**Indoor quadcopter for coding lessons**

**Who and why**
- Schools teaching 10 to 16 year olds to program. A class needs a small drone that flies what the pupils write and survives their mistakes.
- It flies with our existing 2.4 GHz hand controller, which is a separate product.

**Goals**
- 50,000 a year.
- Factory cost under 30 dollars with one battery, without controller.
- No more than 155 x 155 x 40 mm and 65 g with battery.
- 7.5 minutes of flight per charge; carries a 5 g payload.

**What it must do**
- Hold its place and height over a floor, read two colour cards under it at once, and sense a wall 1 m ahead.
- Show a status colour that pupils see from any side.
- Start a stored program from a button on the aircraft, and pair with a controller from another that isn't pressed by accident.
- Load firmware through Micro USB B (mouth 6.9 x 1.85 mm) with the battery out.

**Use and abuse**
- Classrooms, 10 to 35 °C, sometimes damp.
- Falls from 1.5 m onto a hard floor.
- Spinning blades must not touch a wall or furniture that it flies into.
- Pupils change the battery by hand, 2,500 times in its life, and can't connect it the wrong way round. It charges outside the aircraft.
- A teacher changes a propeller without opening the body. A repair desk changes a motor without soldering.

**How we build**
- We mould small plastic parts and populate circuit boards.
- Our tool shop makes moulds that open in one direction, without side actions.
- Final assembly is by hand with screwdrivers. Wires are soldered in the board shop only.

# The design

**Lift, span and minutes**

The limits give me 65 g of aircraft and 5 g of payload: 70 g on four rotors, or 17.5 gf each. The width limit then sets the propeller. Each tip needs about 6 mm to the outside of a guard, and the body needs 17.6 mm between neighbouring discs. With 65 mm propellers that makes 2 x 65 + 2 x 6 + 17.6 = 160 mm, which is too wide. With 46 mm propellers the aircraft is small, but ideal hover power rises as the diameter falls, by 19% against 54.6 mm, and costs more than a minute of flight. I take 54.6 mm, with the axes 36.1 mm from the middle in x and y.

Brushless motors would last longer, but each needs a three-phase bridge of six transistors. A brushed motor needs one transistor and a diode. At 30 dollars the cost decides for coreless brushed motors, 7 x 20 mm, with the propeller straight on the 1 mm shaft. The aircraft's 2,500 charges make 2,500 x 7.5 / 60 = 312 hours of running. Nothing shows that the brushes last so long: a life test must give the number of motor changes, and the buyer must be asked whether he accepts it.

Adding up the parts as drawn gives about 58 g. I specify that mass and size the rotors on it: (58 + 5) / 4 = 15.8 gf in a loaded hover. I estimate 0.85 mN m for it at 18,400 rpm, against 0.9 mN m that the motor gives continuously. That is close. Full throttle should give 19 gf a rotor on a half-spent cell, or 76 gf against 63 g. Both figures need a thrust stand. The motor's own bearings carry the rotor; a quarter of a newton of thrust is nothing to the arms, and falls size the structure.

The cell is a 530 mAh pouch: 0.53 Ah x 3.7 V = 1.96 Wh, and at a mean 15.5 W that lasts 7.6 minutes.

**One frame that takes the falls**

A loaded fall from 1.5 m brings 0.063 kg x 9.81 x 1.5 m = 0.9 J. Separate guards clipped to a stiff body would be cheap to replace, but every clip is a place to break or lose a part, and they add moulds and handling. I mould deck, arms, motor holders, struts and guards as one piece in PP, which bends and comes back. The guard is a band about 0.9 mm thick and 7 mm high, flared outward at the top. It runs down each side in one sweep round both rotors, and two struts from each holder carry it. The blade tips stay more than 5 mm inside the outer rim, so a flat wall meets the rim first. Beside the deck the tips pass with about 1.5 mm.

The mould may only open up and down. I therefore put the frame's parting at the widest line of holders, arms and struts, and give the walls draft both ways. The arms are open below. Each has two small lips that keep the motor leads in, and a window in the roof over each lip lets the other half of the mould form it.

**What lies between floor and deck**

The motors already need 20 mm of height, so I fill that height in the body too. A battery on top would hide the status light; one under the belly would blind the floor sensors. It goes in the middle, from 8.5 to 18.3 mm above the floor. The sensor board lies under it and the main board over it, at 22.3 mm. A milky PC dome covers the status lamps and stands above the deck, so the colour shows all round.

A cable between the two boards would have to be plugged in with the body half open. I use a raised 2 x 7 pin header ahead of the battery. Its funnel finds the socket as the halves close.

The lower half is an ABS chassis, held by six 1.4 x 5 screws. Each passes a 1 mm web and reaches 4 mm into a boss of the frame. The forward range sensor gets its own small ABS housing in the gap between the front guards, on two screws. Its opening faces forward, which the chassis mould could not form without a side action.

**A battery that pupils can't get wrong**

With all four rotors flat out the aircraft draws about 7.1 A. The connector has four blades rated 5 A each, two to a pole, so 10 A, and 5,000 matings. I don't let the contacts hold the battery. Two spring arms of the chassis, lifted 0.7 mm, click behind lugs on the case. I estimate 11 N to push it in and 16 N to pull it out. At about 17 g, 16 N holds it up to 16 / (0.017 x 9.81) = 96 g of shock. A keel under the case meets the frame's tail edge if the battery is upside down, and stops it at least 8 mm short of home, before the blades. The case is two ABS halves welded by ultrasound, which needs no screws. Final assembly has no welder, so an outside shop closes the case, after the board shop has soldered the cell's leads.

**Buttons, motors and propellers**

The program button is a tongue of the deck, 4.6 mm wide and 0.8 mm thick, with its stem 5.3 mm from the root. Bending it 0.35 mm takes at least 3EI x 0.35 / L³, about 1.8 N with PP at 1,300 MPa, and somewhat more because the finger pad stiffens it; the switch adds 1.5 N. It saves a part. The pairing button sits in a dish of the belly, out of the way of hands in play.

Each motor goes into its holder from above, plug first, onto a silicone bumper. The seat is 6.92 mm for a 7.0 mm can, and two barbs close over the shoulder. The leads leave through the bumper's gap, climb a duct, run along the arm and end in a two-pole plug, so a motor change needs no solder. A hole in the holder's foot lets a tool push the motor out.

The propellers are moulded in PA6, in two hands. The bore guides the shaft at 1.01 mm and grips it at 0.94 mm over the last 1.3 mm only, to stay tight when the nylon is warm and damp. The holder's rim lies 0.2 mm under the can's top except at two lugs, so a fork under the hub bears on the motor and doesn't pry on the frame.

**Making and closing it**

At 50,000 a year all housings are injection moulded, in moulds that open one way. The two colour-sensor windows are die-cut PC, the bumpers compression-moulded silicone. Motors, cell, connectors, switches, sensors and screws are bought.

The chassis stays upright: windows glued in, sensor board snapped and screwed down, pairing button dropped in. The frame takes the dome, then on its back the barometer foam, main board and nose. The nose's four wires, soldered beforehand, pass between its screws and loop down to their plug. Bumpers, motors and motor plugs follow. Then the frame is lowered on the chassis and six screws close it. Propellers and battery come last. For a motor change the same six screws open it.

**Against the brief**

The model below doesn't yet have the changes called for here; the grilles, battery latch, larger cell and the end of gluing in final assembly hold up its release.

- Size: met, 138.8 x 138.5 x 34.8 mm over guards and dome against 155 x 155 x 40 mm; the grilles must keep within that.
- Mass: met as drawn, about 58 g. The changes open it again: grilles, larger cell and any stronger motors have 65 - 58 = 7 g between them.
- Payload, 5 g: to be tested. Lift on a half-spent cell is only about 1.2 times the loaded weight, or 76 / 70 = 1.1 times if the changes use up their 7 g, before the grilles take their share. There is no mount for a load: it has to be taped on, clear of the sensors.
- Flight time: missed, since 7.6 minutes uses the whole nominal charge and leaves no reserve. It needs a larger cell, sized by test; with the grilles that may take stronger motors, as 0.9 mN m hovers only 63 x 0.9 / 0.85 = 67 g.
- Blades clear of walls and furniture: to be tested for flat upright surfaces, since the guard bends in a hit; missed for a table's edge, which can reach in, as fingers can, because the discs are open above and below. Each disc needs a grille above and below that stops a child's finger, the upper one removable to change propellers; the lift it costs must be measured.
- Falls from 1.5 m: missed, since by the sum the battery catch fails in a fall on the tail: 96 g needs 1,500 / 96 = 16 mm to stop in, and the guard, whose band leans inward below the rim, meets the blade tips after about 3 mm. It needs a latch that only a finger releases, and that holds at least 0.017 x 9.81 x 1,500 / 3 = 83 N if the guard is to stop short of the blades. That is the mean over the stop: a guard that gives like a spring peaks at twice as much, about 167 N, and the larger cell adds to it. The frame and the rest are to be tested.
- Position, height, colour and wall sensing: to be tested behind their openings and windows.
- Status colour from any side: to be tested in a bright room.
- Program and pairing buttons: provided; feel, accidental presses, pairing and the controller link to be tested. The program button lies between the front discs, so after a press the firmware must blink the status lamps for 5 seconds before it starts the rotors; the model doesn't have that delay yet.
- Firmware with the battery out: the port's mouth is drawn at the required 6.9 x 1.85 mm; loading is to be tested; the USB supply is meant to feed the logic and leave the motors dead.
- Battery changes: the connector's 5,000 matings cover 2,500 in the aircraft. A lithium polymer cell lasts only some 300 to 500 charges, so several batteries must share them; even if each also charges through the same socket, that makes only about 2 x 500 = 1,000 on it. The life of the spring arms and of the new latch is to be tested. Wrong way round: met, since the keel stops it upside down, and tail first the 3 mm tab under its rear can't enter the keel's 2 mm notch.
- Heat and damp: the hub's grip is to be tested, and at 35 °C the motors too, as a hover takes 0.85 / 0.9 = 94% of their continuous torque; if they overheat, stronger ones must replace them.
- Propeller change with the body closed, motor change without solder: met as drawn; to be tried again with the grilles.
- Moulds without side actions, wires soldered only in the board shop: met as drawn; the moulds for grilles, latch and snaps are still to be checked.
- Final assembly by hand with screwdrivers: missed in part. The battery comes welded from outside, but the windows and the forward sensor's board need glue. They must snap in, so the flat colour-sensor windows have to be moulded too.
- 50,000 a year: the processes suit it; line time is to be tested.
- Cost: not costed; parts, moulds and labour have to be added up against the 30 dollars before release. Brushed motors, the one-piece frame, simple moulds and two screw lengths serve it.

design.py (build123d, millimetres) builds the pieces and their assembly, and ends with product, the parts list, where each made piece names the folder of its shop programs. Its other words: bodies: what moves as one, the first standing still; joins: how the copies of a body hold; joints: a tree, each at 0 in the pose drawn; holds_by: the pair that keeps a setting, or hand, or load; stops: copies that meet at the end of a range; followers: pushed along until they touch; cables: drawn only; order: each copy with the way it comes from, and how far; show: about six seconds of the product at work; comes_out: pulls right out; limbs: a latch, tab or flap that bends as part of its piece; yearly: how many are made in a year; spec: the ratings, loads, sizes and flows of such a product; drives: what moves each axis; tools: tool points with their payload; balances: it walks, flies, swims or balances; tolerances: datums, sizes and fits that matter, by piece. Part 1 of 2:

FILE: design.py
"""Palm-sized coding quadcopter. The nose points to -y, the left side to +x, and the feet stand on z = 0."""

import functools
import math

from build123d import *


DRAFT = 1.0
LEAN = math.tan(math.radians(DRAFT))
CORNERS = [(1, -1), (-1, -1), (-1, 1), (1, 1)]  # front left, front right, rear right, rear left
SIDES = (1, -1)

# Rotors: coreless motors 7 x 20, propellers straight on their shafts
ROTOR = 36.1  # from the middle to each rotor axis, in x and in y
CAN_D, CAN_L, CAN_TOP = 7.0, 20.0, 22.5
SHAFT_D, SHAFT_OUT, BUSH_D = 1.0, 5.0, 2.5
HUB_Z, HUB_BALL_D, HUB_D, HUB_FOOT = 29.3, 4.0, 3.6, 23.5
HUB_BORE, HUB_BORE_SCATTER, HUB_GUIDE, HUB_GRIP, HUB_BORE_TOP = 0.94, 0.03, 1.01, 1.3, CAN_TOP + SHAFT_OUT
BLADE_T, BLADE_EDGE, CAMBER = 0.68, 0.4, 0.035
# radius, chord in plan, height of its middle, blade angle
BLADE = [(1.0, 2.7, 27.1, 39), (3.5, 4.3, 27.0, 32), (7, 5.9, 26.9, 26), (11, 7.0, 26.8, 22), (15, 7.5, 26.8, 19), (19, 7.3, 26.9, 16),
         (22.5, 6.3, 27.2, 14), (25, 4.9, 27.4, 13), (26.5, 3.3, 27.6, 12), (27.3, 1.2, 27.7, 12)]
BLADE_SWEEP = 0.05  # the middle of the chord trails the radius by this share of it
BUMPER_D, BUMPER_BORE, BUMPER_SOLE, BUMPER_GAP = 6.9, 4.6, 0.6, 2.2

# Motor holders; x runs outward along the arm, y toward the flank
PARTING = 19.0  # widest line of holders, arms and struts
RING_D, RING_FOOT, RING_TOP, RING_MOUTH = 10.0, 17.6, 23.2, 8.2
RIM, LUG_W, DUCT_TOP = CAN_TOP - 0.2, 4.0, 22.9  # the rim lies under the can's top but for two lugs, so that the propeller fork bears on the motor
SOLE, PUSH_HOLE = 0.8, 1.9
SEAT_D, SEAT_DRAFT, GRIP_TOP, GRIP_Y = 6.92, 0.6, 21.6, 2.9
BARB, BARB_W, BARB_Z = 0.3, 1.6, 22.7
STRAP_W, DUCT_WALL = 5.7, 0.75
DUCT_END, DUCT_SLOT, DUCT_STEP, DUCT_FOOT = -8.8, 13.5, 10.8, 2.6
DUCT_BACK = [(DUCT_END, 18.6), (-7.9, DUCT_SLOT), (-7.5, DUCT_STEP), (-6.4, DUCT_FOOT)]
DUCT_LOW_W = 4.2
ARM_W, ARM_HIGH, ARM_LOW, ARM_WALL, ARM_ROOT = 4.3, 22.7, 21.0, 0.8, -29.6
ARM_FLARE = [(-25.6, 0.03), (-26.7, 0.2), (-27.6, 0.7), (-28.4, 1.6), (-29.0, 2.6)]  # place along the arm, growth
LIPS, LIP_L, LIP_W, LIP_T = [(-10.7, -1), (-24.3, 1)], 1.0, 1.9, 0.7
STRUT_ANGLE, STRUT_T, STRUT_FOOT, STRUT_TOP, STRUT_L = 60, 0.95, 18.1, 21.9, 27.6
GUSSET_T, TAB_FOOT, TAB_W, TAB_T, TAB_LEAN = 1.6, 17.3, 5.6, 0.74, 0.27

# Guards: the rim as x, y, height and the band's width in plan, from beside the deck round one rotor to the waist
GUARD = [(5.4, 38.8, 27.7, 4.5), (5.4, 46, 27.7, 4.5), (5.4, 51, 27.7, 4.3), (6.1, 55.3, 27.8, 4.7), (8.2, 60, 28.0, 5.0), (11.2, 63.3, 28.2, 5.2), (15, 66.1, 28.4, 5.3),
         (20, 68.0, 28.7, 5.4), (25, 68.7, 28.9, 5.5), (35, 69.0, 29.3, 5.5), (44, 69.25, 29.7, 5.6), (50, 68.7, 30.0, 5.7), (55, 66.9, 30.2, 5.8), (59.8, 63.9, 30.3, 5.9),
         (63.9, 59.8, 30.3, 5.9), (67, 55, 30.2, 5.8), (68.7, 50, 30.0, 5.7), (69.4, 44, 29.7, 5.6), (69.1, 35, 29.3, 5.6), (68.8, 25, 29.0, 5.5), (68.3, 20.5, 28.9, 5.4),
         (66.3, 15, 28.7, 5.2), (63.2, 10.6, 28.5, 5.0), (60.2, 8.1, 28.3, 4.9), (57.9, 5.9, 28.2, 4.8), (57.0, 3.0, 28.2, 4.7), (56.9, 0, 28.2, 4.7)]
GUARD_H, GUARD_T, GUARD_LIP = 7.0, 0.85, 0.6
LEDGE_Y = -45.0

# Body of the frame: y, half width at the seam, half width of the deck, height of the shoulder, height of the deck
SEAM, WALL, NOSE_Y, TAIL_Y = 18.6, 1.0, -39.4, 31.5
DECK = [(NOSE_Y, 10.1, 6.4, 20.8, 27.8), (-33, 10.1, 6.4, 20.8, 27.8), (-28, 10.1, 6.4, 21.1, 27.9), (-25.5, 10.3, 6.4, 23.2, 28.0), (-22, 11.8, 7.2, 25.0, 28.2), (-18.5, 14.2, 9.0, 25.6, 28.3),
        (-15, 17.6, 11.6, 25.9, 28.4), (-12, 19.3, 14.6, 26.0, 28.5), (-9, 19.7, 17.0, 26.2, 28.6), (0, 20.0, 17.6, 26.4, 28.6), (9, 19.7, 17.2, 26.1, 28.4), (12, 19.3, 15.8, 25.8, 28.3),
        (15, 17.6, 13.5, 25.4, 28.2), (18.5, 14.2, 11.0, 24.8, 28.0), (22, 11.8, 8.5, 23.8, 27.9), (25.5, 10.3, 6.5, 21.6, 27.8), (28, 10.1, 6.4, 20.8, 27.8), (TAIL_Y, 10.1, 6.4, 20.8, 27.8)]
DOME_W, DOME_L, DOME_Y, DOME_RIM, DOME_TOP, DOME_PLAY = 26.8, 51.2, 0.8, 28.1, 34.8, 0.15
DOME_SEAT, DOME_WALL, DOME_LEDGE = 26.6, 1.05, 1.1
DOME_HOOK_Y, DOME_HOOK_W, DOME_HOOK_TIP, DOME_BARB = 13.0, 4.0, 24.4, 0.5
DOME_CATCH, DOME_CREST = DOME_SEAT - WALL - 0.2, 0.2  # the barbs' ledges, with room to spring out under the collar, and the height of their crests
CHANNEL_Z, CHANNEL_ENDS = 27.6, (-26.3, 28.0)  # the deck between the guards' rims
BUTTON_Y, TONGUE_ROOT, TONGUE_W, TONGUE_SLOT, BUTTON_D, BUTTON_TOP = -31.7, -35.7, 4.6, 1.0, 4.2, 28.3
TONGUE_T, STEM_Y, STEM_D, STEM_GAP = 0.8, -30.4, 1.4, 0.2
FLANK_SCREWS = [(s * 17.1, y) for s in SIDES for y in (-6.6, 6.6)]
SCREWS = FLANK_SCREWS + [(s * 5.8, -36.7) for s in SIDES]
SCREW_D, SCREW_L, SHORT_SCREW_L, SCREW_HEAD_D, SCREW_HEAD_H = 1.4, 5.0, 4.0, 2.7, 1.16
BOSS_D, BOSS_FOOT, PILOT_D, PILOT_TOP, CORED_TOP, CLEAR_D = 3.0, 18.0, 1.1, 22.8, 26.6, 1.6
NOSE_SCREWS = [(s * 2.3, -37.0) for s in SIDES]  # the front sensor's wires pass between their heads
MAIN_SCREWS, SENSOR_SCREWS = [(-7.9, -19.0), (4.6, 27.4)], [(4.2, -20.6), (0, 21.0)]
USB_W, USB_H, USB_MOUTH = 7.5, 2.5, (6.9, 1.85)  # Micro USB B
FLUTE_W, FLUTE_X = 9.2, -18.4

# Chassis: y, half width at the seam, half width of the flat belly, height of the belly, height at which the flank begins
BELLY_Z, BELLY_CREASE, CHASSIS_TAIL = 0.3, 0.15, 31.0
MIDSHIP = [(9, 19.7, 13.0, BELLY_Z, 5.6), (12, 19.3, 12.2, BELLY_Z, 6.2), (15, 17.6, 9.0, BELLY_Z, 8.2), (18.5, 14.2, 4.8, BELLY_Z, 10.4), (22, 11.8, 3.3, BELLY_Z, 11.0)]
BELLY = [(NOSE_Y, 6.4, 3.0, 13.2, 16.4), (-38.8, 8.2, 3.1, 11.6, 16.3), (-37.5, 9.5, 3.2, 10.1, 16.2), (-35.3, 10.1, 3.2, 8.3, 15.8), (-30, 10.1, 3.2, 4.8, 13.6), (-25.5, 10.3, 3.2, 1.5, 11.6),
         *[(-y, *rest) for y, *rest in MIDSHIP[::-1]], (0, 20.0, 13.2, BELLY_Z, 5.4), *MIDSHIP,
         (25.5, 10.4, 3.2, BELLY_Z, 11.0), (28.5, 9.2, 3.1, 0.9, 10.0), (30.3, 7.9, 3.0, 2.6, 9.4), (CHASSIS_TAIL, 6.4, 2.9, 4.6, 9.2)]
HULL_WALL = 1.05
WELL_D, WELL_WALL, WELL_TOP = 3.0, 0.95, 17.0
PLATE_ENDS, PLATE_DEEP = (-34.8, 26.4), 0.15  # the shallow field that runs along the belly
PANEL, PANEL_DEEP = (24.2, 22.2), 0.35
FLOW_Y, FLOW_POD, FLOW_HOLE = 0.0, 7.8, 4.6
DOWN_Y, DOWN_FUNNEL, RANGE_HOLE = -8.0, (9.2, 5.2), (5.8, 3.0)
COLOUR_Y, COLOUR_WINDOW, COLOUR_HOLE = (-17.1, 15.6), (4.6, 6.8), (3.2, 5.4)
COLOUR_PANE = (COLOUR_WINDOW[0] - 0.4, COLOUR_WINDOW[1] - 0.4, 0.5)  # with its corner radius
VENT_X, VENT, VENT_PITCH, VENTS = 8.2, (2.6, 1.0), 1.9, 7
HOOK_X, HOOK_Y, HOOK_W, HOOK_T, HOOK_BARB, HOOK_PLAY = 11.4, 6.6, 4.0, 0.9, 0.6, 0.2
LIGHT_X, LIGHT_Y, LIGHT_END, LIGHT_TOP, GLUE = 10.0, 16.5, 22.6, 8.5, 0.04
PAIR_X, PAIR_DISH_D, PAIR_DISH_TOP, PAIR_D, PAIR_TIP = 16.7, 5.0, 5.6, 2.4, 1.2
PAIR_TUBE_TOP, PAIR_COLLAR_D, PAIR_LIFT = 17.6, 3.6, 0.85

# Battery
BAY_FLOOR, BAY_W, BAY_MOUTH = LIGHT_TOP, 28.3, 17.6
PACK_H, PACK_WALL, PACK_SKIN, PACK_END = 9.8, 1.05, 0.95, 34.8
KEEL_W, KEEL_H, KEEL_Y = 1.2, 1.0, 23.0
PACK = [(9.0, -22.0), (13.9, -14.4), (13.9, 24.0), (9.3, 28.0), (9.5, 33.2)]  # the half outline
PACK_SEAM, PACK_TOP = BAY_FLOOR + PACK_H / 2, BAY_FLOOR + PACK_H
STEP_H, STEP_PLAY, WELD_RIDGE, WELD_SINK = 0.6, 0.1, (0.35, 0.3), 0.2  # the tray's tongue; base and height of the lid's energy director, and how far the lid sinks as that melts
CELL, CELL_BOARD, CELL_END = (25.0, 37.0, 7.0), (23.5, 4.0, 5.6), 23.2
# Two spring arms of the chassis click in behind two lugs on the battery's lid
CATCH_X, CATCH_Y, CATCH_W, CATCH_T, CATCH_ROOT, CATCH_TOP, CATCH_EDGE = PACK[1][0] + 0.1, 9.9, 4.2, 1.3, 3.0, 16.0, 0.3
CATCH_LIFT, CATCH_PLAY, CATCH_HOLD, CATCH_LEAD, CATCH_CREST = 0.7, 0.04, 40, 25, 0.4
# Battery blade connector, 2.5 pitch, two blades a pole
POLES, POLE_PITCH, POLE_T, POLE_L, POLE_FOOT, POLE_FUNNEL = 4, 2.5, 0.6, 4.0, 14.2, 0.7
POWER_Y, POWER_SOCKET, POWER_HEADER_H = -18.2, (11.0, 5.2, 4.6), 3.6
POWER_WINDOW = POWER_SOCKET[0] - 1.0

# Nose housing
NOSE_W, NOSE_FOOT, NOSE_TOP, NOSE_FRONT, NOSE_R, NOSE_WALL, NOSE_EDGE = 10.6, 13.6, 26.8, -42.7, 2.7, 1.0, 0.5
BEZEL, BEZEL_Y, EYE_Z, DIMPLE_X = (8.8, 5.6), -44.0, 17.6, 1.9
SHELF_Z, SHELF_T, BRACKET_W, BRACKET_END = 22.5, 1.2, 8.4, -35.3

# Boards and the parts on them that meet a housing or a plug
BOARD_T, PIN_PLAY, MAIN_Z, SENSOR_Z, RANGE_Y = 0.8, 0.2, 22.3, 5.2, -40.5
MAIN_TOP, PACK_BOARD_Z = MAIN_Z + BOARD_T, PACK_TOP - PACK_SKIN - 0.15 - POWER_SOCKET[2] - BOARD_T
MAIN_EDGE = [(3.8, -34.6), (7.7, -31.6), (7.7, -25.0), (10.2, -20.4), (13.2, -16.4), (16.4, -13.2), (18.0, -10.6)]
MAIN_HALF, MAIN_TAIL, BOSS_NOTCH = 18.3, 29.6, 3.3
SENSOR_EDGE = [(4.4, -27.5), (5.9, -26.0), (5.9, -23.0), (8.9, -20.4), (8.9, -14.0), (11.2, -9.6), (11.2, 9.6), (8.9, 14.0), (8.9, 20.4), (3.0, 23.0)]
SENSOR_POSTS, SENSOR_PIN_D = [(s * 7.2, y) for s in SIDES for y in (-12.6, 12.6)], 1.2
RANGE_BOARD, RANGE_BOARD_Z, RANGE_WIRE_D = (8.2, 7.1), 18.85, 0.5
RANGE_HOLES = [(-0.65, 19.9), (-0.65, 21.2), (0.65, 21.2), (0.65, 19.9)]  # x and z of the four wires, in the order of the plug's poles
PACK_BOARD_EDGE, PACK_WIRE, PACK_WIRE_D = [(7.9, -20.8), (10.4, -16.9), (10.4, -14.4)], (7.2, -16.8), 1.0
PACK_POSTS, PACK_PIN_D = [(s * x, y) for x, y in ((6.7, -19.2), (9.4, -15.4)) for s in SIDES], 1.2
NOSE_CLAMPS = [(s * 6.3, -29.5) for s in SIDES]
MOTOR_SOCKET, RANGE_SOCKET_Y, USB_X, BARO, NAV_LAMP = (7.2, 11.4), -31.4, -15.6, (9.8, 2.0), (7.7, 18.5)
STACK_Y, STACK_PINS, STACK_PITCH, STACK_PIN, STACK_SOCKET, STACK_MATE = -25.2, (7, 2), 1.27, 0.4, (9.1, 3.0, 4.4), 3.1  # the link between main board and sensor board
SWITCH_H, SWITCH_KNOB, SWITCH_TRAVEL = 1.2, 0.4, 0.15
MOTOR_PLUG = dict(width=3.2, height=2.4, mouth=-2.6, deep=3.0, out=1.2)  # two poles at 1.25
RANGE_PLUG = dict(width=5.0, height=1.9, mouth=-2.6, deep=3.0, out=1.2)  # four poles at 1.0
MOTOR_TABS, RANGE_TABS = 7.65, 6.2  # over the sockets' solder tabs
PLUG_WALL, PLUG_TIGHT, SOCKET_L, MOTOR_PITCH, RANGE_PITCH = 0.5, 0.03, 4.2, 1.25, 1.0
BARO_SIZE, FOAM, FOAM_T, FOAM_POCKET = (2.5, 2.0, 0.95), (4.5, 4.5, 0.8), 2.0, 1.6
RANGE_LOOP_Z, RANGE_LOOP_R = 14.0, 1.6
LEAD_D = 0.6

LOW = (Align.CENTER, Align.CENTER, Align.MIN)
HIGH = (Align.CENTER, Align.CENTER, Align.MAX)


def level(z):
    return Plane.XY.offset(z)


def across(y):
    """The plane at y, with x and z as its coordinates."""
    return Plane.XZ.offset(-y)


def both_sides(half):
    """A whole outline from its half at +x."""
    return [*half, *[(-x, y) for x, y in half[::-1]]]


def spread(rows, count, keys):
    """Rows at even steps on curves through the given rows that never overshoot them; the steps are measured in the first keys columns."""
    steps = [math.dist(a[:keys], b[:keys]) for a, b in zip(rows, rows[1:])]
    rates = [[(v - u) / h for u, v in zip(a, b)] for a, b, h in zip(rows, rows[1:], steps)]
    slopes = [rates[0], *([2 * p * q / (p + q) if p * q > 0 else 0 for p, q in zip(a, b)] for a, b in zip(rates, rates[1:])), rates[-1]]
    out = []
    for i in range(count):
        s, k = i * sum(steps) / (count - 1), 0
        while k < len(steps) - 1 and s > steps[k]:
            s, k = s - steps[k], k + 1
        t, h = s / steps[k], steps[k]
        out.append([(1 + 2 * t) * (1 - t) ** 2 * a + t * (1 - t) ** 2 * h * p + t * t * (3 - 2 * t) * b + t * t * (t - 1) * h * q for a, b, p, q in zip(rows[k], rows[k + 1], slopes[k], slopes[k + 1])])
    return out


def steepness(rows, k, column):
    """How much thicker a wall is across the section than square to its face."""
    a, b = rows[max(k - 1, 0)], rows[min(k + 1, len(rows) - 1)]
    return min(math.hypot(1, (b[column] - a[column]) / (b[0] - a[0])), 1.9)


def shortened(rows, by):
    """The rows with so much taken off each end."""
    def at(y):
        a, b = next((a, b) for a, b in zip(rows, rows[1:]) if a[0] <= y <= b[0])
        return [u + (v - u) * (y - a[0]) / (b[0] - a[0]) for u, v in zip(a, b)]
    first, last = rows[0][0] + by, rows[-1][0] - by
    return [at(first), *[r for r in rows if first + 0.5 < r[0] < last - 0.5], at(last)]


def outline(plane, *runs):
    """A closed section on a plane: each run goes on from the end of the last, straight to one point or on a Bezier curve through three."""
    edges, here = [], runs[-1][-1]
    for run in runs:
        points = [plane.from_local_coords(p) for p in (here, *run)]
        edges.append(Edge.make_line(*points) if len(run) == 1 else Edge.make_bezier(*points))
        here = run[-1]
    return Wire(edges)


def flare(foot, top):
    """The four points of the bell-mouth curve that guards and shoulders share: steep at the foot, flat at the top."""
    w, h = foot[0] - top[0], top[1] - foot[1]
    return [foot, (foot[0] - 0.14 * w, foot[1] + 0.4 * h), (top[0] + 0.43 * w, top[1] - 0.22 * h), top]


def flipped(points):
    return [(-x, z) for x, z in points[::-1]]


@functools.cache
def deck_body(wall=0.0):
    """The frame's body, or with a wall the room inside it."""
    rows = spread(shortened(DECK, wall), 44, 2)
    sections, foot = [], SEAM - 2 * wall
    for k, (y, half, deck, shoulder, top) in enumerate(rows):
        half, deck = half - wall * steepness(rows, k, 1), deck - 0.5 * wall * steepness(rows, k, 2)
        curve = flare((half - 1.5 * LEAN * (shoulder - SEAM), shoulder - 0.35 * wall), (deck, top - wall))
        back = flipped(curve)
        sections.append(outline(across(y), [(half, foot)], curve[:1], curve[1:], back[:1], back[1:], [(-half, foot)]))
    return Solid.make_loft(sections)


@functools.cache
def hull_body(wall=0.0):
    """The chassis' outer body, or with a wall the room inside it."""
    rows = spread(shortened(BELLY, wall), 48, 4)
    sections, rim = [], SEAM + 8 * wall
    for k, (y, half, flat, belly, flank) in enumerate(rows):
        half, belly = half - wall * steepness(rows, k, 1), belly + wall * steepness(rows, k, 3)
        side = half - 1.5 * LEAN * (SEAM - flank)
        curve = [(flat, belly), (flat + 0.56 * (side - flat), belly + BELLY_CREASE * (flank - belly)), (side - 0.08, flank - 0.56 * (flank - belly)), (side, flank)]
        back, top = flipped(curve), half + 1.5 * LEAN * (rim - SEAM)
        sections.append(outline(across(y), curve[:1], curve[1:], [(top, rim)], [(-top, rim)], back[:1], back[1:]))
    return Solid.make_loft(sections)


@functools.cache
def guard_stations():
    """The front left quarter of the guards, from the deck to the waist: a plane across the band (x from the rim toward the rotor, y up), the rim's height and the band's width."""
    rows = spread(GUARD, 50, 2)
    path = Edge.make_spline([(x, -y, 0) for x, y, _, _ in GUARD], [(0, -1, 0), (0, 1, 0)])
    ways = [(path @ (k / (len(rows) - 1)), path % (k / (len(rows) - 1))) for k in range(len(rows))]
    return [(Plane(point, x_dir=(-way.Y, way.X, 0), z_dir=way), z, width) for (point, way), (_, _, z, width) in zip(ways, rows)]


def guard_section(plane, top, width):
    face = flare((width, top - GUARD_H), (GUARD_T, top))
    back = flare((width - GUARD_T, top - GUARD_H), (0, top - GUARD_LIP))[::-1]
    return outline(plane, face[:1], face[1:], [(0, top)], back[:1], back[1:])


def heading(sx, sy):
    return math.degrees(math.atan2(sy, sx))


def holder_place(sx, sy):
    """A holder's own axes: x outward along the arm, origin on the floor under the rotor."""
    return Location((sx * ROTOR, sy * ROTOR, 0), (0, 0, heading(sx, sy)))


def tapered_slab(width, foot, top, length):
    """A wall along x that is widest at the parting and has draft both ways."""
    with BuildPart() as slab:
        with BuildSketch(Plane.YZ):
            Polygon(*both_sides([(width / 2 - LEAN * abs(z - PARTING), z) for z in ((foot, PARTING, top) if top > PARTING else (foot, top))]), align=None)
        extrude(amount=length, both=True)
    return slab.part


def side_profile(points, slab):
    """What lies within a profile in x and z of such a wall."""
    with BuildPart() as part:
        with BuildSketch(Plane.XZ):
            Polygon(*points, align=None)
        extrude(amount=RING_D, both=True)
        add(slab, mode=Mode.INTERSECT)
    return part.part


@functools.cache
def holder_room():
    """The motor's seat and the duct in which its leads climb to the arm. The seat is tight at the motor's foot; in the ring two pads grip its top, and two barbs lie over its shoulder."""
    slope, grip, tip = math.tan(math.radians(SEAT_DRAFT)), SEAT_D / 2, CAN_D / 2 - BARB
    seat = lambda z: grip + (z - CAN_TOP + CAN_L) * slope
    with BuildPart() as pads:
        with BuildSketch(Plane.XZ):
            Polygon((grip + GRIP_TOP * slope, 0), (RING_D, 0), (RING_D, GRIP_TOP + 0.4), (grip + 0.3, GRIP_TOP + 0.4), (grip, GRIP_TOP), align=None)
        revolve(axis=Axis.Z)
        Box(3 * RING_D, 2 * GRIP_Y, RING_TOP, align=LOW, mode=Mode.SUBTRACT)
        with BuildSketch(Plane.YZ):
            Polygon((grip + 0.01, GRIP_TOP - 0.2), (RING_D, GRIP_TOP - 0.2), (RING_D, RING_TOP), (tip + 0.45, RING_TOP), (tip, BARB_Z + 0.04), (tip, BARB_Z - 0.04), (grip + 0.01, BARB_Z - 0.45), align=None)
            mirror(about=Plane.YZ)
        extrude(amount=BARB_W / 2, both=True)
    with BuildPart() as room:
        with BuildSketch(Plane.XZ):
            Polygon((0, SOLE), *[(seat(z), z) for z in (SOLE, RIM - 0.55)], (RING_MOUTH / 2 - 0.1, RIM - 0.15), (RING_MOUTH / 2, RING_TOP + 1), (0, RING_TOP + 1), align=None)
        revolve(axis=Axis.Z)
        add(pads.part, mode=Mode.SUBTRACT)
        upper = [(0, RING_TOP + 1), (DUCT_END + DUCT_WALL, RING_TOP + 1), (DUCT_END + DUCT_WALL + 0.15, DUCT_SLOT), (DUCT_BACK[1][0] + DUCT_WALL, DUCT_SLOT),
                 (DUCT_BACK[2][0] + DUCT_WALL, DUCT_STEP + SOLE), (0, DUCT_STEP + SOLE)]
        lower = [(0, DUCT_SLOT), (DUCT_BACK[2][0] + DUCT_WALL + 0.1, DUCT_SLOT), (DUCT_BACK[2][0] + DUCT_WALL + 0.1, DUCT_STEP), (DUCT_BACK[3][0] + DUCT_WALL, DUCT_FOOT),
                 (DUCT_BACK[3][0] + DUCT_WALL + 0.1, SOLE), (0, SOLE)]
        for profile, width in ((upper, STRAP_W), (lower, DUCT_LOW_W)):
            with BuildPart(mode=Mode.PRIVATE) as blade:
                with BuildSketch(Plane.YZ):
                    Polygon(*both_sides([(width / 2 - DUCT_WALL + LEAN * (z - RING_TOP) * 0.7 - 0.05, z) for z in (0, RING_TOP + 2)]), align=None)
                extrude(amount=RING_D, both=True)
            add(side_profile(profile, blade.part))
    return room.part


def arm_section(x, grow=0.0, foot=SEAM):
    """The arm's roof slopes toward the flank, to let the downwash by. A negative growth gives the wire channel."""
    half, rise = ARM_W / 2 + grow, grow * (1.1 if grow < 0 else 0.8)
    face = Face(Wire.make_polygon([(x, -half, foot), (x, half, foot), (x, half - 0.06, ARM_LOW + rise + 0.1 - min(grow, 0) * 0.4), (x, 0.1 - half, ARM_HIGH + rise + min(grow, 0) * 0.4)]))
    return face.fillet_2d(0.5 + max(grow, -0.2) * 0.9, face.vertices().sort_by(Axis.Z)[-2:])


def lip_places():
    return [(x, side * (ARM_W / 2 - ARM_WALL - LIP_W / 2)) for x, side in LIPS]


@functools.cache
def arm_channel(start=DUCT_END + DUCT_WALL + 0.3):
    with BuildPart() as channel:
        extrude(arm_section(start, -ARM_WALL, SEAM - 1), amount=start - ARM_ROOT + 2, dir=(-1, 0, 0))
    return channel.part


def lip_windows():
    """The openings in the arm's roof through which the wire lips are moulded."""
    with BuildPart() as windows:
        with BuildSketch(level(SEAM + LIP_T)):
            with Locations(*lip_places()):
                Rectangle(LIP_L + 0.04, LIP_W + 0.04)
        extrude(amount=RING_TOP - SEAM, taper=-0.6)
    return windows.part


@functools.cache
def guard_feet():
    """For the two struts of the front left holder: a plane at the band's lower edge (x toward the rotor, y up) and that edge's height."""
    feet = []
    for side in SIDES:
        aim = (holder_place(1, -1) * Rot(0, 0, side * STRUT_ANGLE) * Pos(STRUT_L, 0, 0)).position
        plane, top, width = min(guard_stations(), key=lambda s: abs(s[0].to_local_coords(aim).Z) + (s[0].origin - aim).length)
        feet.append((Plane(plane.from_local_coords((width, 0, plane.to_local_coords(aim).Z)), x_dir=plane.x_dir, z_dir=plane.z_dir), top - GUARD_H))
    return feet


def tab_outline(edge, inset=0.0):
    """The tab under the band, seen from the rotor."""
    half = TAB_W / 2 - inset
    return both_sides([(half, TAB_FOOT), (half + 0.5, edge - 2.2), (half + 0.9, edge - 1.0), (half + 1.5, edge - 0.3), (half + 2.4, edge + 0.15), (half + 2.4, edge + 0.7)])


def tab_face(edge, z):
    """How far the tab's inner face stands toward the rotor at that height."""
    return (edge - z) * TAB_LEAN - 0.05


@functools.cache
def guard_tab(index):
    plane, edge = guard_feet()[index]
    lean = functools.partial(tab_face, edge)
    with BuildPart() as tab:
        with BuildSketch(plane):
            Polygon((lean(PARTING), TAB_FOOT - 1), (lean(PARTING), PARTING), (lean(edge + 1), edge + 1), (lean(edge + 1) - TAB_T, edge + 1), (lean(PARTING) - TAB_T, PARTING),
                    (lean(PARTING) - TAB_T + 0.1, TAB_FOOT - 1), align=None)
        extrude(amount=TAB_W, both=True)
        with BuildSketch(Plane(plane.origin, x_dir=-plane.z_dir, z_dir=plane.x_dir)):
            Polygon(*tab_outline(edge), align=None)
        extrude(amount=3, both=True, mode=Mode.INTERSECT)
    return tab.part


def strut(index):
    """A strut along x, with a thicker gusset where it meets the holder and where it meets the guard."""
    plane, edge = guard_feet()[index]
    end = (plane.origin - holder_place(1, -1).position).length
    with BuildPart() as part:
        add(side_profile([(RING_D / 2 - 0.5, STRUT_FOOT), (end - 1, STRUT_FOOT), (end - 1, STRUT_TOP), (RING_D / 2 - 0.5, RIM - 0.2)], tapered_slab(STRUT_T, 0, RING_TOP, ROTOR)))
        gusset = tapered_slab(GUSSET_T, 0, RING_TOP + 1, ROTOR)
        add(side_profile([(RING_D / 2 - 0.5, STRUT_FOOT - 0.2), (RING_D / 2 + 0.6, STRUT_FOOT - 0.2), (RING_D / 2 + 0.5, RIM - 0.1), (RING_D / 2 - 0.5, RIM - 0.1)], gusset))
        add(side_profile([(end - 1.9, STRUT_FOOT - 0.2), (end - 0.6, STRUT_FOOT - 0.2), (end - 0.55, PARTING), (end + 0.65, edge + 1.0), (end - 0.4, edge + 0.8), (end - 1.2, edge)], gusset))
    return part.part


@functools.cache
def outrigger():
    """Arm, motor holder and both struts, in the holder's axes."""
    radius = lambda z: RING_D / 2 - LEAN * abs(z - PARTING)
    with BuildPart() as part:
        with BuildSketch(Plane.XZ) as post:
            Polygon((0, 0), *[(radius(z), z) for z in (0, PARTING, RING_TOP)], (0, RING_TOP), align=None)
            fillet(post.vertices().group_by(Axis.Y)[0].sort_by(Axis.X)[-1], 0.6)
        revolve(axis=Axis.Z)
        with BuildSketch(Plane.YZ):
            for side in SIDES:
                Polygon(*[(side * y, z) for y, z in ((STRAP_W / 2 - LEAN * (PARTING + 1), -1), (RING_D, -1), (RING_D, RING_FOOT), (STRAP_W / 2 - LEAN * (PARTING - RING_FOOT), RING_FOOT))][::side], align=None)
        extrude(amount=RING_D, both=True, mode=Mode.SUBTRACT)
        with Locations(*[(side * (LUG_W + RING_D) / 2, 0, RIM) for side in SIDES]):
            Box(RING_D, 2 * RING_D, RING_D, align=LOW, mode=Mode.SUBTRACT)
        add(side_profile([(-3, RIM - 0.1), (DUCT_END + DUCT_WALL + 0.3, DUCT_TOP), (DUCT_END + 0.08, DUCT_TOP), *DUCT_BACK[:3], (-3, DUCT_STEP)], tapered_slab(STRAP_W, 0, RING_TOP, RING_D)))
        add(side_profile([(-3, DUCT_STEP), *DUCT_BACK[2:], (-3, DUCT_FOOT)], tapered_slab(DUCT_LOW_W + 0.2, 0, DUCT_SLOT, RING_D)))
        extrude(arm_section(DUCT_END + 0.3), amount=DUCT_END + 0.3 - ARM_FLARE[1][0], dir=(-1, 0, 0))
        loft([arm_section(x, grow) for x, grow in ARM_FLARE])
        for index, side in enumerate(SIDES):
            add(strut(index).rotate(Axis.Z, side * STRUT_ANGLE))
        add(holder_room(), mode=Mode.SUBTRACT)
        with Locations((DUCT_END, 0, DUCT_SLOT)):  # the leads leave the duct under the arm
            Box(2 * DUCT_WALL + 0.6, STRAP_W - 2 * DUCT_WALL - 0.5, SEAM - DUCT_SLOT, align=LOW, mode=Mode.SUBTRACT)
        Cylinder(PUSH_HOLE / 2, 3 * SOLE, mode=Mode.SUBTRACT)
        add(arm_channel(), mode=Mode.SUBTRACT)
        with Locations(*[(x, y + side * 0.2, SEAM) for (x, y), (_, side) in zip(lip_places(), LIPS)]):  # lips that keep the leads in the arm
            Box(LIP_L, LIP_W + 0.4, LIP_T, align=LOW)
        add(lip_windows(), mode=Mode.SUBTRACT)
    return part.part


def four_corners(shape):
    """A shape at the front left corner, and its mirror images at the other three."""
    right = shape.mirror(Plane.YZ)
    return [shape, right, right.mirror(Plane.XZ), shape.mirror(Plane.XZ)]


@functools.cache
def frame_quarter():
    """All of the frame that lies outside its body at the front left."""
    with BuildPart() as quarter:
        add(holder_place(1, -1) * outrigger())
        add(deck_body(WALL / 2), mode=Mode.SUBTRACT)
        add([Solid.make_loft([guard_section(*station) for station in guard_stations()]), guard_tab(0), guard_tab(1)])
    return quarter.part


def dome_hooks():
    """Where the dome's four hooks lie on its outline, with x pointing outward."""
    a, b = DOME_W / 2, DOME_L / 2
    x = a * math.sqrt(1 - (DOME_HOOK_Y / b) ** 2)
    return [Location((sx * x, DOME_Y + sy * DOME_HOOK_Y, 0), (0, 0, heading(sx * x / a**2, sy * DOME_HOOK_Y / b**2))) for sx, sy in CORNERS]


def dome_oval(grow, foot):
    """The dome's outline, grown by so much, from foot upward."""
    with BuildPart() as oval:
        with BuildSketch(level(foot)):
            with Locations((0, DOME_Y)):
                Ellipse(DOME_W / 2 + grow, DOME_L / 2 + grow)
        extrude(amount=DOME_TOP - foot)
    return oval.part


def dome_ledge():
    """The ledge on which the dome's rim stands. It carries the pocket for the barometer's foam and the main board's front boss."""
    foot = DOME_SEAT - WALL
    with BuildPart() as ledge:
        with BuildSketch(level(foot)):
            with Locations((0, DOME_Y)):
                Ellipse(DOME_W / 2 + WALL / 2, DOME_L / 2 + WALL / 2)
                Ellipse(DOME_W / 2 - DOME_LEDGE, DOME_L / 2 - DOME_LEDGE, mode=Mode.SUBTRACT)
            with Locations(*dome_hooks()):
                Rectangle(4 * DOME_LEDGE, DOME_HOOK_W + 0.4, mode=Mode.SUBTRACT)
        extrude(amount=WALL)
        with BuildSketch(level(foot - FOAM_POCKET)):
            with Locations(BARO):
                RectangleRounded(*[size + 1.5 for size in FOAM[:2]], FOAM[2] + 0.75)
        extrude(amount=FOAM_POCKET + WALL)
        with BuildSketch(level(foot)):
            with Locations(BARO):
                RectangleRounded(*FOAM)
        extrude(amount=-FOAM_POCKET, taper=-DRAFT, mode=Mode.SUBTRACT)
        with Locations((*MAIN_SCREWS[0], MAIN_TOP)):
            Cone(BOSS_D / 2 - 0.06, BOSS_D / 2, DOME_SEAT - MAIN_TOP, align=LOW)
    return ledge.part


def deck_channel(end, fade):
    """The deck lies a little lower between the guards' rims, from its end to where it fades out near the dome."""
    way = math.copysign(1, end)
    with BuildPart() as channel:
        with BuildSketch(Plane.YZ):
            Polygon(*[(fade - way * 0.5, CHANNEL_Z + 0.6), (fade + way, CHANNEL_Z), (end + way, CHANNEL_Z), (end + way, CHANNEL_Z + 0.6)][::int(way)], align=None)
        extrude(amount=GUARD[0][0] - 0.05, both=True)
    return channel.part


def frame_fittings():
    """Screw bosses, the seats of the main board and the collar round the dome's opening."""
    top = DOME_RIM + 1.5
    with BuildPart() as part:
        with BuildSketch(level(BOSS_FOOT)):
            with Locations(*SCREWS):
                Circle(BOSS_D / 2 - 0.08)
        extrude(amount=top - BOSS_FOOT, taper=-DRAFT)
        with BuildSketch(level(SEAM + 0.2)):
            with Locations(*[(x + math.copysign(2.2, x), y) for x, y in SCREWS]):
                Rectangle(3.0, 1.6)
        extrude(amount=top - SEAM, taper=-0.6)
        with BuildSketch(level(SHELF_Z + SHELF_T)):
            with Locations(*[(x, y - 0.6) for x, y in NOSE_SCREWS]):
                SlotCenterToCenter(1.2, 2 * SCREW_D, rotation=90)
            with Locations(*[(x + math.copysign(1.7, x), y + 0.1) for x, y in NOSE_SCREWS]):
                Rectangle(1.6, 1.6)
        extrude(amount=top - SHELF_Z, taper=-0.6)
        with BuildSketch(level(MAIN_TOP)):
            with Locations(*[(math.copysign(BAY_W / 2 + 0.9, x), y) for x, y in FLANK_SCREWS]):
                Rectangle(2.8, 0.9)
            with Locations(MAIN_SCREWS[1]):
                Circle(BOSS_D / 2 - 0.04)
            with Locations(*[(x * 1.3, y) for x, y in NOSE_CLAMPS]):
                Rectangle(5.0, 0.9)
        extrude(amount=top - MAIN_TOP, taper=-0.6)
        add(dome_oval(DOME_PLAY + 0.9, DOME_SEAT - WALL))
        add(deck_body(WALL / 2), mode=Mode.INTERSECT)
    return part.part


def end_draft(y, way, foot, top):
    """A wedge, narrowing from foot toward top, that gives the square end of a loft its draft."""
    with BuildPart() as wedge:
        with BuildSketch(Plane.YZ):
            Polygon(*[(y + way * out, z) for out, z in ((-0.02 - LEAN * abs(top - foot), foot), (2, foot), (2, top), (-0.02, top))][::way], align=None)
        extrude(amount=BAY_W / 2, both=True)
    return wedge.part


def skirt_gaps():
    with BuildPart() as gaps:
        with BuildSketch(across(NOSE_Y)):  # for the nose housing's bracket and cable
            Polygon(*both_sides([(BRACKET_W / 2 + 0.2, SEAM - 1), (BRACKET_W / 2 + 0.1, SHELF_Z + SHELF_T)]), align=None)
        extrude(amount=WALL + 0.2, both=True)
        with BuildSketch(Plane.YZ.offset(FLUTE_X + 0.5)):  # the service port
            Polygon(*both_sides([(FLUTE_W / 2 + 0.1, SEAM - 1), (FLUTE_W / 2, MAIN_Z + 0.2)]), align=None)
        extrude(amount=-4)
    return gaps.part


@functools.cache
def frame_shell():
    """The deck and its skirt."""
    with BuildPart() as frame:
        add(deck_body())
        add([end_draft(NOSE_Y, -1, SEAM - 1, DOME_RIM), end_draft(TAIL_Y, 1, SEAM - 1, DOME_RIM)], mode=Mode.SUBTRACT)
        add(deck_body(WALL).cut(end_draft(NOSE_Y + WALL, -1, DOME_RIM, SEAM - 3), end_draft(TAIL_Y - WALL, 1, DOME_RIM, SEAM - 3)), mode=Mode.SUBTRACT)
        add(frame_fittings())
        add(dome_oval(DOME_PLAY, MAIN_TOP + 1), mode=Mode.SUBTRACT)
        add(dome_ledge())
        add([deck_channel(*ends) for ends in zip((NOSE_Y, TAIL_Y), CHANNEL_ENDS)], mode=Mode.SUBTRACT)

        # The action button is a tongue of the deck, with a round pad on top and a stem below
        with BuildSketch(level(DOME_SEAT - 0.02)):
            for width, mode in ((TONGUE_W + 2 * TONGUE_SLOT, Mode.ADD), (TONGUE_W, Mode.SUBTRACT)):
                with Locations((0, BUTTON_Y)):
                    Circle(width / 2, mode=mode)
                    Rectangle(width, BUTTON_Y - TONGUE_ROOT, align=(Align.CENTER, Align.MAX), mode=mode)
        extrude(amount=3, mode=Mode.SUBTRACT)
        underside = CHANNEL_Z - TONGUE_T
        with BuildSketch(across(BUTTON_Y)) as pad:
            Polygon((0, BUTTON_TOP - 1), (BUTTON_D / 2, BUTTON_TOP - 1), (BUTTON_D / 2, BUTTON_TOP), (0, BUTTON_TOP), align=None)
            fillet(pad.vertices().group_by(Axis.Y)[-1].sort_by(Axis.X)[-1], 0.4)
        revolve(axis=Axis((0, BUTTON_Y, 0), (0, 0, 1)))
        stem = MAIN_TOP + SWITCH_H + SWITCH_KNOB + STEM_GAP
        with Locations((0, STEM_Y, stem)):
            Cone(STEM_D / 2, STEM_D / 2 + 0.08, underside + 0.2 - stem, align=LOW)

        add(skirt_gaps(), mode=Mode.SUBTRACT)
        for places, foot, top in ((SCREWS, BOSS_FOOT, PILOT_TOP), (NOSE_SCREWS, SHELF_Z + SHELF_T, SHELF_Z + SHORT_SCREW_L + 0.5), (MAIN_SCREWS, MAIN_TOP, MAIN_Z + SHORT_SCREW_L + 0.5)):
            with Locations(*[(x, y, foot) for x, y in places]):
                Cylinder(PILOT_D / 2, top - foot, align=LOW, mode=Mode.SUBTRACT)
                Cone(SCREW_D / 2 + 0.05, PILOT_D / 2, 0.3, align=LOW, mode=Mode.SUBTRACT)
        with Locations(*[(x, y, PILOT_TOP) for x, y in SCREWS]):  # cored up to the deck against sink marks
            Cone(PILOT_D / 2, PILOT_D / 2 - 0.08, CORED_TOP - PILOT_TOP, align=LOW, mode=Mode.SUBTRACT)
        add(four_corners(holder_place(1, -1) * arm_channel(ARM_FLARE[0][0])), mode=Mode.SUBTRACT)
    return frame.part


@functools.cache
def make_frame():
    stub = Solid.extrude(Face(guard_section(*guard_stations()[0])), (0, GUARD[0][1] - TAIL_Y + 0.6, 0)).mirror(Plane.XZ)  # the tail is shorter than the nose
    with BuildPart() as frame:
        add(frame_shell())
        add([*four_corners(frame_quarter()), stub, stub.mirror(Plane.YZ)])
        with BuildSketch(across(NOSE_Y + 0.5)):  # the skirt runs on under the guards beside the nose housing
            for side in SIDES:
                Polygon(*[(side * x, z) for x, z in ((9.1, SEAM + 0.05), (9.82, SEAM + 0.05), (9.82, 20.8), (9.1, 20.8))][::side], align=None)
        extrude(amount=NOSE_Y + 0.5 - LEDGE_Y)
    return frame.part


def oval_cap(inset, foot):
    """The dome's body from foot upward: a round cap on a short skirt, drawn out lengthwise."""
    radius, rim, top = DOME_W / 2 - inset, DOME_RIM - 0.5 * inset, DOME_TOP - inset
    sphere = (radius**2 + (top - rim) ** 2) / (2 * (top - rim))
    with BuildPart() as cap:
        with BuildSketch(Plane.XZ):
            with BuildLine():
                Polyline((0, top), (0, foot), (radius, foot), (radius, rim))
                RadiusArc((radius, rim), (0, top), -sphere)
            make_face()
        revolve(axis=Axis.Z)
    stretch = (DOME_L / 2 - inset * 1.1) / radius
    return Pos(0, DOME_Y) * cap.part.solid().rotate(Axis.Z, 45).transform_geometry(Matrix([[1, 0, 0, 0], [0, stretch, 0, 0], [0, 0, 1, 0], [0, 0, 0, 1]]))


@functools.cache
def make_dome():
    """It is pressed in from above and stands on the frame's ledge; four hooks catch under the collar, clear of the main board."""
    catch, face, back = DOME_CATCH, 0.03, -DOME_WALL - 0.15
    with BuildPart() as hook:
        with BuildSketch(Plane.XZ):
            Polygon((back + 0.1, DOME_HOOK_TIP), (-0.1, DOME_HOOK_TIP), (DOME_BARB, catch - DOME_CREST), (DOME_BARB, catch), (face, catch), (face, DOME_RIM - 0.05), (back, DOME_RIM - 0.05), align=None)
        extrude(amount=DOME_HOOK_W / 2, both=True)
    with BuildPart() as dome:
        add(oval_cap(0, DOME_SEAT))
        add(oval_cap(DOME_WALL, DOME_SEAT - WALL), mode=Mode.SUBTRACT)
        with Locations(*dome_hooks()):
            add(hook.part)
    return dome.part


def blade_sections():
    """Each section of a clockwise blade along +x: its plane, and the trailing edge, crown and leading edge of its camber line as y and z."""
    for radius, chord, z, angle in spread(BLADE, 18, 2):
        rise = chord / 2 * math.tan(math.radians(angle))
        yield Plane.YZ.offset(radius), [((BLADE_SWEEP + share) * chord, height) for share, height in ((0.5, z - rise), (0, z + CAMBER * chord), (-0.5, z + rise))], 1 / math.cos(math.radians(angle))


def blade_arc(plane, points):
    return Edge.make_three_point_arc(*[plane.from_local_coords(p) for p in points])


@functools.cache
def make_propeller_f():
    """The clockwise propeller."""
    sections = []
    for plane, camber, slant in blade_sections():
        thick = [BLADE_EDGE, min(BLADE_T, BLADE_EDGE + 0.1 * (camber[0][0] - camber[2][0])), BLADE_EDGE + 0.1]
        upper, lower = (blade_arc(plane, [(y, z + side * t * slant / 2) for (y, z), t in zip(camber, thick)][::side]) for side in SIDES)
        sections.append(Wire([upper, Edge.make_line(upper @ 1, lower @ 0), lower, Edge.make_line(lower @ 1, upper @ 0)]))
    blade, neck = Solid.make_loft(sections), (HUB_D / 2, HUB_Z - math.sqrt(HUB_BALL_D**2 - HUB_D**2) / 2)
    with BuildPart() as propeller:
        with BuildSketch(Plane.YZ):
            with BuildLine():
                Polyline((0, HUB_Z + HUB_BALL_D / 2), (0, HUB_BORE_TOP), (HUB_BORE / 2, HUB_BORE_TOP), (HUB_BORE / 2, HUB_BORE_TOP - HUB_GRIP), (HUB_GUIDE / 2, HUB_BORE_TOP - HUB_GRIP - 0.1),
                         (HUB_GUIDE / 2, HUB_FOOT + 0.3), (HUB_GUIDE / 2 + 0.2, HUB_FOOT), (HUB_D / 2 - 0.05, HUB_FOOT), neck)
                RadiusArc(neck, (0, HUB_Z + HUB_BALL_D / 2), -HUB_BALL_D / 2)
            make_face()
        revolve(axis=Axis.Z)
        add([blade, blade.rotate(Axis.Z, 180)])
    return propeller.part


def make_propeller_r():
    """The anticlockwise propeller."""
    with BuildPart() as propeller:
        add(make_propeller_f())
        mirror(about=Plane.XZ, mode=Mode.REPLACE)
    return propeller.part


def make_bumper():
    """A shallow cup under the motor's rim, open toward the duct for the leads."""
    height = CAN_TOP - CAN_L - SOLE
    with BuildPart() as bumper:
        Cylinder(BUMPER_D / 2, height, align=LOW)
        chamfer(bumper.edges().group_by(Axis.Z)[0], 0.3)
        with BuildSketch(level(BUMPER_SOLE)):
            Circle(BUMPER_BORE / 2)
            Rectangle(BUMPER_D, BUMPER_GAP, align=(Align.MAX, Align.CENTER))
        extrude(amount=height, mode=Mode.SUBTRACT)
    return bumper.part


def make_motor_can():
    with BuildPart() as can:
        Cylinder(CAN_D / 2, CAN_L, align=HIGH)
        fillet(can.edges().group_by(Axis.Z)[-1], 0.4)
        Cylinder(BUSH_D / 2, 0.5, align=LOW)
        with Locations((0, 0, -CAN_L)):
            Cylinder(CAN_D / 2 - 0.5, 0.8, mode=Mode.SUBTRACT)  # the brush cap lies inside the rim
        with Locations((0, 0, 0.5)):
            Hole(SHAFT_D / 2 + 0.03, CAN_L - 1.5)
    return can.part


def make_motor_shaft():
    with BuildPart() as shaft:
        with Locations((0, 0, SHAFT_OUT)):
            Cylinder(SHAFT_D / 2, SHAFT_OUT + CAN_L - 3, align=HIGH)
        chamfer(shaft.edges().group_by(Axis.Z)[-1], 0.1)
    return shaft.part


def wedge_of_light(x, y, top, end):
    with BuildPart() as block:
        with BuildSketch(level(top)):
            Polygon((x, -y), (x, -end), (x + 8, -end), (x + 8, -y), align=None)
        extrude(amount=-top - 1, taper=-DRAFT)
    return block.part


def light_block():
    """A light window before the belly's curve is cut: it is glued on three faces and has play at the fourth."""
    return wedge_of_light(LIGHT_X + GLUE, LIGHT_Y + GLUE, LIGHT_TOP - GLUE, LIGHT_END - 0.2)


def belly_field():
    """A shallow field just inside the belly's creases."""
    half = [(flat - 0.2, y) for y, _, flat, *_ in spread(BELLY, 48, 4) if PLATE_ENDS[0] + 1 < y < PLATE_ENDS[1] - 1]
    with BuildPart() as field:
        with BuildSketch(level(-1)):
            with BuildLine():
                Spline(half)
                for (x, y), end in zip((half[0], half[-1]), PLATE_ENDS):
                    FilletPolyline((x, y), (x, end), (0, end), radius=0.9)
                mirror(about=Plane.YZ)
            make_face()
        extrude(amount=SEAM)
        add(Pos(0, 0, PLATE_DEEP) * hull_body(), mode=Mode.SUBTRACT)
    return field.part


def belly_openings():
    """All that the belly's side of the mould forms: panel, sensor openings, vents, hook windows, screw wells and recesses."""
    floor = BELLY_Z + HULL_WALL
    with BuildPart() as part:
        with BuildSketch(level(BELLY_Z + PANEL_DEEP)):
            RectangleRounded(*PANEL, 1.3)
            with Locations((0, FLOW_Y)):
                RectangleRounded(FLOW_POD, FLOW_POD, 0.6, mode=Mode.SUBTRACT)
            with Locations(*[(s * (FLOW_POD / 2 - 0.4), FLOW_Y + FLOW_POD / 2 + 1) for s in SIDES]):
                Rectangle(0.8, 2.8, mode=Mode.SUBTRACT)
        extrude(amount=-1)
        with BuildSketch(level(floor + 1)):
            with Locations((0, FLOW_Y)):
                Circle(FLOW_HOLE / 2)
            with Locations(*[(s * VENT_X, 1.0) for s in SIDES]):
                with GridLocations(0, VENT_PITCH, 1, VENTS):
                    Rectangle(*VENT)
        extrude(amount=-floor - 2)
        for z, size in ((BELLY_Z - 0.1, DOWN_FUNNEL), (SENSOR_Z - 2.2, RANGE_HOLE)):
            with BuildSketch(level(z)):
                with Locations((0, DOWN_Y)):
                    RectangleRounded(*size, size[1] * 0.3)
        loft()
        with BuildSketch(level(SENSOR_Z - 2.2)):
            with Locations((0, DOWN_Y)):
                RectangleRounded(*RANGE_HOLE, RANGE_HOLE[1] * 0.3)
        extrude(amount=1)
        with Locations(*[(0, y, BELLY_Z - 0.5) for y in COLOUR_Y]):
            Box(*COLOUR_HOLE, 3.5, align=LOW)
        with BuildSketch(level(BELLY_Z + PLATE_DEEP + WALL)):
            with Locations(*[(0, y) for y in COLOUR_Y]):
                RectangleRounded(*COLOUR_WINDOW, 0.6)
        extrude(amount=-2)
        with BuildSketch(level(SENSOR_Z + BOARD_T + HOOK_PLAY)):
            with Locations(*[(sx * (HOOK_X - 0.5), sy * HOOK_Y) for sx, sy in CORNERS]):
                Rectangle(1.0, HOOK_W + 0.2)
        extrude(amount=-SENSOR_Z - 2, taper=-0.6)
        with BuildSketch(level(WELL_TOP)):
            with Locations(*SCREWS):
                Circle(WELL_D / 2)
        extrude(amount=-WELL_TOP - 1, taper=-0.6)
        with Locations((PAIR_X, 0, PAIR_DISH_TOP)):
            Cone(PAIR_DISH_D / 2 + 0.2, PAIR_DISH_D / 2, PAIR_DISH_TOP + 1, align=HIGH)
        with BuildSketch(level(SEAM + 1)):  # the flute under the service port
            with Locations((FLUTE_X - 2, 0)):
                RectangleRounded(4, FLUTE_W, 0.8)
        extrude(amount=-SEAM - 2, taper=-DRAFT)
        add(four_corners(wedge_of_light(LIGHT_X, LIGHT_Y, LIGHT_TOP, LIGHT_END)))
    return part.part

def hull_fittings():
    """What stands inside the chassis."""
    with BuildPart() as part:
        with BuildSketch(level(SEAM)):  # screw wells
            with Locations(*SCREWS):
                Circle(WELL_D / 2 + WELL_WALL)
            with Locations(*[(x + math.copysign(2, x), y) for x, y in SCREWS]):
                Rectangle(3, WELL_D + 0.6)
            with Locations((FLUTE_X - 1, 0)):
                Rectangle(2 + 2 * HULL_WALL, FLUTE_W + 1.4)
        extrude(amount=-SEAM, taper=-0.6)
        with BuildSketch(level(MAIN_Z)):  # fingers that guide the battery and clamp the main board against the frame's seats
            with Locations(*[(math.copysign(BAY_W / 2 + 0.6, x), y) for x, y in FLANK_SCREWS]):
                Rectangle(1.0, 1.6)
            with Locations(*NOSE_CLAMPS):
                Circle(0.8)
        extrude(amount=-MAIN_Z, taper=-0.55)
        with BuildSketch(level(SEAM - 1)):
            with Locations(*[(x * 1.4, y) for x, y in NOSE_CLAMPS]):
                Rectangle(4.6, 0.9)
        extrude(amount=-SEAM, taper=-0.55)
        with BuildSketch(level(BAY_FLOOR)):  # rails under the battery; the two in the tail back up its stop
            with Locations(*[(sx * (HOOK_X + 0.6), sy * 12.9) for sx, sy in CORNERS], *[(s * 1.7, CHASSIS_TAIL - 3.3) for s in SIDES]):
                Rectangle(0.9, 6.2)
        extrude(amount=-BAY_FLOOR, taper=-0.55)
        with BuildSketch(level(SENSOR_Z)):
            with Locations(*SENSOR_POSTS):
                Circle(1.1)
            with Locations(*SENSOR_SCREWS):
                Circle(BOSS_D / 2)
        extrude(amount=-SENSOR_Z, taper=-DRAFT)
        with Locations(*[(x, y, SENSOR_Z) for x, y in SENSOR_POSTS[::3]]):
            Cone(SENSOR_PIN_D / 2, SENSOR_PIN_D / 2 - 0.1, 1.5, align=LOW)
        for z, size in ((BELLY_Z, [v + 2 * HULL_WALL for v in DOWN_FUNNEL]), (SENSOR_Z - 1.7, [v + 1.6 for v in RANGE_HOLE])):
            with BuildSketch(level(z)):
                with Locations((0, DOWN_Y)):
                    RectangleRounded(*size, size[1] * 0.3)
        loft()
        with BuildSketch(level(BELLY_Z + 2 * WALL)):
            with Locations(*[(0, y) for y in COLOUR_Y]):
                RectangleRounded(*[v + 1.8 for v in COLOUR_WINDOW], 1.2)
        extrude(amount=-2 * WALL)
        with BuildSketch(level(BELLY_Z + HULL_WALL + PANEL_DEEP)):
            RectangleRounded(PANEL[0] - 3.8, PANEL[1] + 1, 1.3)
        extrude(amount=-WALL)
        with Locations((PAIR_X, 0, 0)):  # guide of the pairing button
            Cone(PAIR_DISH_D / 2 + 1.1, PAIR_DISH_D / 2 + 0.9, PAIR_DISH_TOP + HULL_WALL, align=LOW)
        with BuildSketch(level(PAIR_TUBE_TOP)):
            with Locations((PAIR_X + 1.5, 0)):
                SlotCenterToCenter(3, PAIR_D + 2.3)
        extrude(amount=-PAIR_TUBE_TOP + 2, taper=-0.6)
        add(hull_body(HULL_WALL / 2), mode=Mode.INTERSECT)
    return part.part


def board_hook():
    """One of the four hooks that hold the sensor board until it is screwed down, at +x."""
    catch = SENSOR_Z + BOARD_T + HOOK_PLAY
    with BuildPart() as hook:
        with BuildSketch(Plane.XZ):
            Polygon((HOOK_X - 0.04, BELLY_Z + 0.5), (HOOK_X + HOOK_T + 0.1, BELLY_Z + 0.5), (HOOK_X + HOOK_T - 0.1, catch + 1.7), (HOOK_X + 0.1, catch + 1.7),
                    (HOOK_X - HOOK_BARB, catch + 0.4), (HOOK_X - HOOK_BARB, catch), (HOOK_X - 0.1, catch), align=None)
        extrude(amount=HOOK_W, both=True)
        with BuildSketch(Plane.YZ):
            Polygon(*both_sides([(HOOK_W / 2 - LEAN * (z - catch), z) for z in (0, BAY_FLOOR)]), align=None)
        extrude(amount=BAY_W, mode=Mode.INTERSECT)
    return hook.part


def catch_arms():
    """The battery's two spring arms rise from the bilge. Lifted by 0.7, each presses with 4 N at 1% strain; with the blades' friction the battery goes in with 11 N and comes out with 16 N."""
    x, y = CATCH_X, CATCH_Y
    with BuildPart() as arms:
        with BuildSketch(level(CATCH_TOP)):
            Polygon((x, y + CATCH_EDGE / math.tan(math.radians(CATCH_HOLD))), (x + CATCH_EDGE, y), (x + CATCH_T, y), (x + CATCH_T, y + CATCH_W), (x + CATCH_EDGE, y + CATCH_W),
                    (x, y + CATCH_W - CATCH_EDGE / math.tan(math.radians(CATCH_LEAD))), align=None)
            mirror(about=Plane.YZ)
        extrude(amount=-CATCH_TOP, taper=-0.55)
        add(hull_body(HULL_WALL / 2), mode=Mode.INTERSECT)
    return arms.part


def bay_mouth():
    """The opening in the tail through which the battery slides; it is wider where the lugs pass."""
    with BuildPart() as mouth:
        for z, half, y in ((BAY_FLOOR, BAY_W / 2, BAY_MOUTH), (PACK_SEAM - 0.4, CATCH_X + CATCH_LIFT + 0.3, BAY_MOUTH - 0.8)):
            with BuildSketch(level(z)):
                Polygon(*both_sides([(half, y - 1.6), (half, y), (BAY_W, y), (BAY_W, PACK_END)]), align=None)
            extrude(amount=SEAM, taper=-0.6)
        with Locations((0, KEEL_Y, BAY_FLOOR - KEEL_H - 0.3)):  # the keel's notch
            Box(KEEL_W + 0.8, PACK_END - KEEL_Y, 2 * KEEL_H, align=(Align.CENTER, Align.MIN, Align.MIN))
    return mouth.part


def well_mouths():
    """Screw holes and pilots, the seats of the frame's bosses and the pairing button's bore."""
    with BuildPart() as part:
        with Locations(*[(x, y, BOSS_FOOT) for x, y in SCREWS]):
            Cone(BOSS_D / 2 + 0.07, BOSS_D / 2 + 0.25, 1, align=LOW)
            Cylinder(CLEAR_D / 2, 1.5, align=HIGH)
        with Locations(*[(x, y, SENSOR_Z) for x, y in SENSOR_SCREWS]):
            Cylinder(PILOT_D / 2, SHORT_SCREW_L - BOARD_T + 0.5, align=HIGH)
            Cone(PILOT_D / 2, SCREW_D / 2 + 0.05, 0.3, align=HIGH)
        with Locations((PAIR_X, 0, PAIR_DISH_TOP - 0.5)):
            Cone(PAIR_D / 2 + 0.1, PAIR_D / 2 + 0.22, PAIR_TUBE_TOP - PAIR_DISH_TOP + 1, align=LOW)
    return part.part


@functools.cache
def make_chassis():
    with BuildPart() as chassis:
        add(hull_body())
        add([end_draft(NOSE_Y, -1, BAY_FLOOR, SEAM + 1), end_draft(CHASSIS_TAIL, 1, 0, BAY_FLOOR + 1)], mode=Mode.SUBTRACT)
        add(hull_body(HULL_WALL).cut(end_draft(NOSE_Y + HULL_WALL, -1, BAY_FLOOR, SEAM + 1), end_draft(CHASSIS_TAIL - HULL_WALL, 1, 0, BAY_FLOOR + 1)), mode=Mode.SUBTRACT)
        add(hull_fittings())
        add(four_corners(Pos(0, -HOOK_Y) * board_hook()))
        add(catch_arms())
        add(belly_field(), mode=Mode.SUBTRACT)
        add(belly_openings(), mode=Mode.SUBTRACT)
        add(bay_mouth(), mode=Mode.SUBTRACT)
        add(well_mouths(), mode=Mode.SUBTRACT)
    return chassis.part


@functools.cache
def make_light_window_a():
    """The milky corner of the belly at the front left and the rear right, which a navigation lamp lights."""
    with BuildPart() as window:
        add(light_block())
        add(hull_body(), mode=Mode.INTERSECT)
    return window.part


def make_light_window_b():
    with BuildPart() as window:
        add(make_light_window_a())
        mirror(about=Plane.YZ, mode=Mode.REPLACE)
    return window.part


def make_colour_window():
    with BuildPart() as window:
        with BuildSketch():
            RectangleRounded(*COLOUR_PANE)
        extrude(amount=WALL)
    return window.part
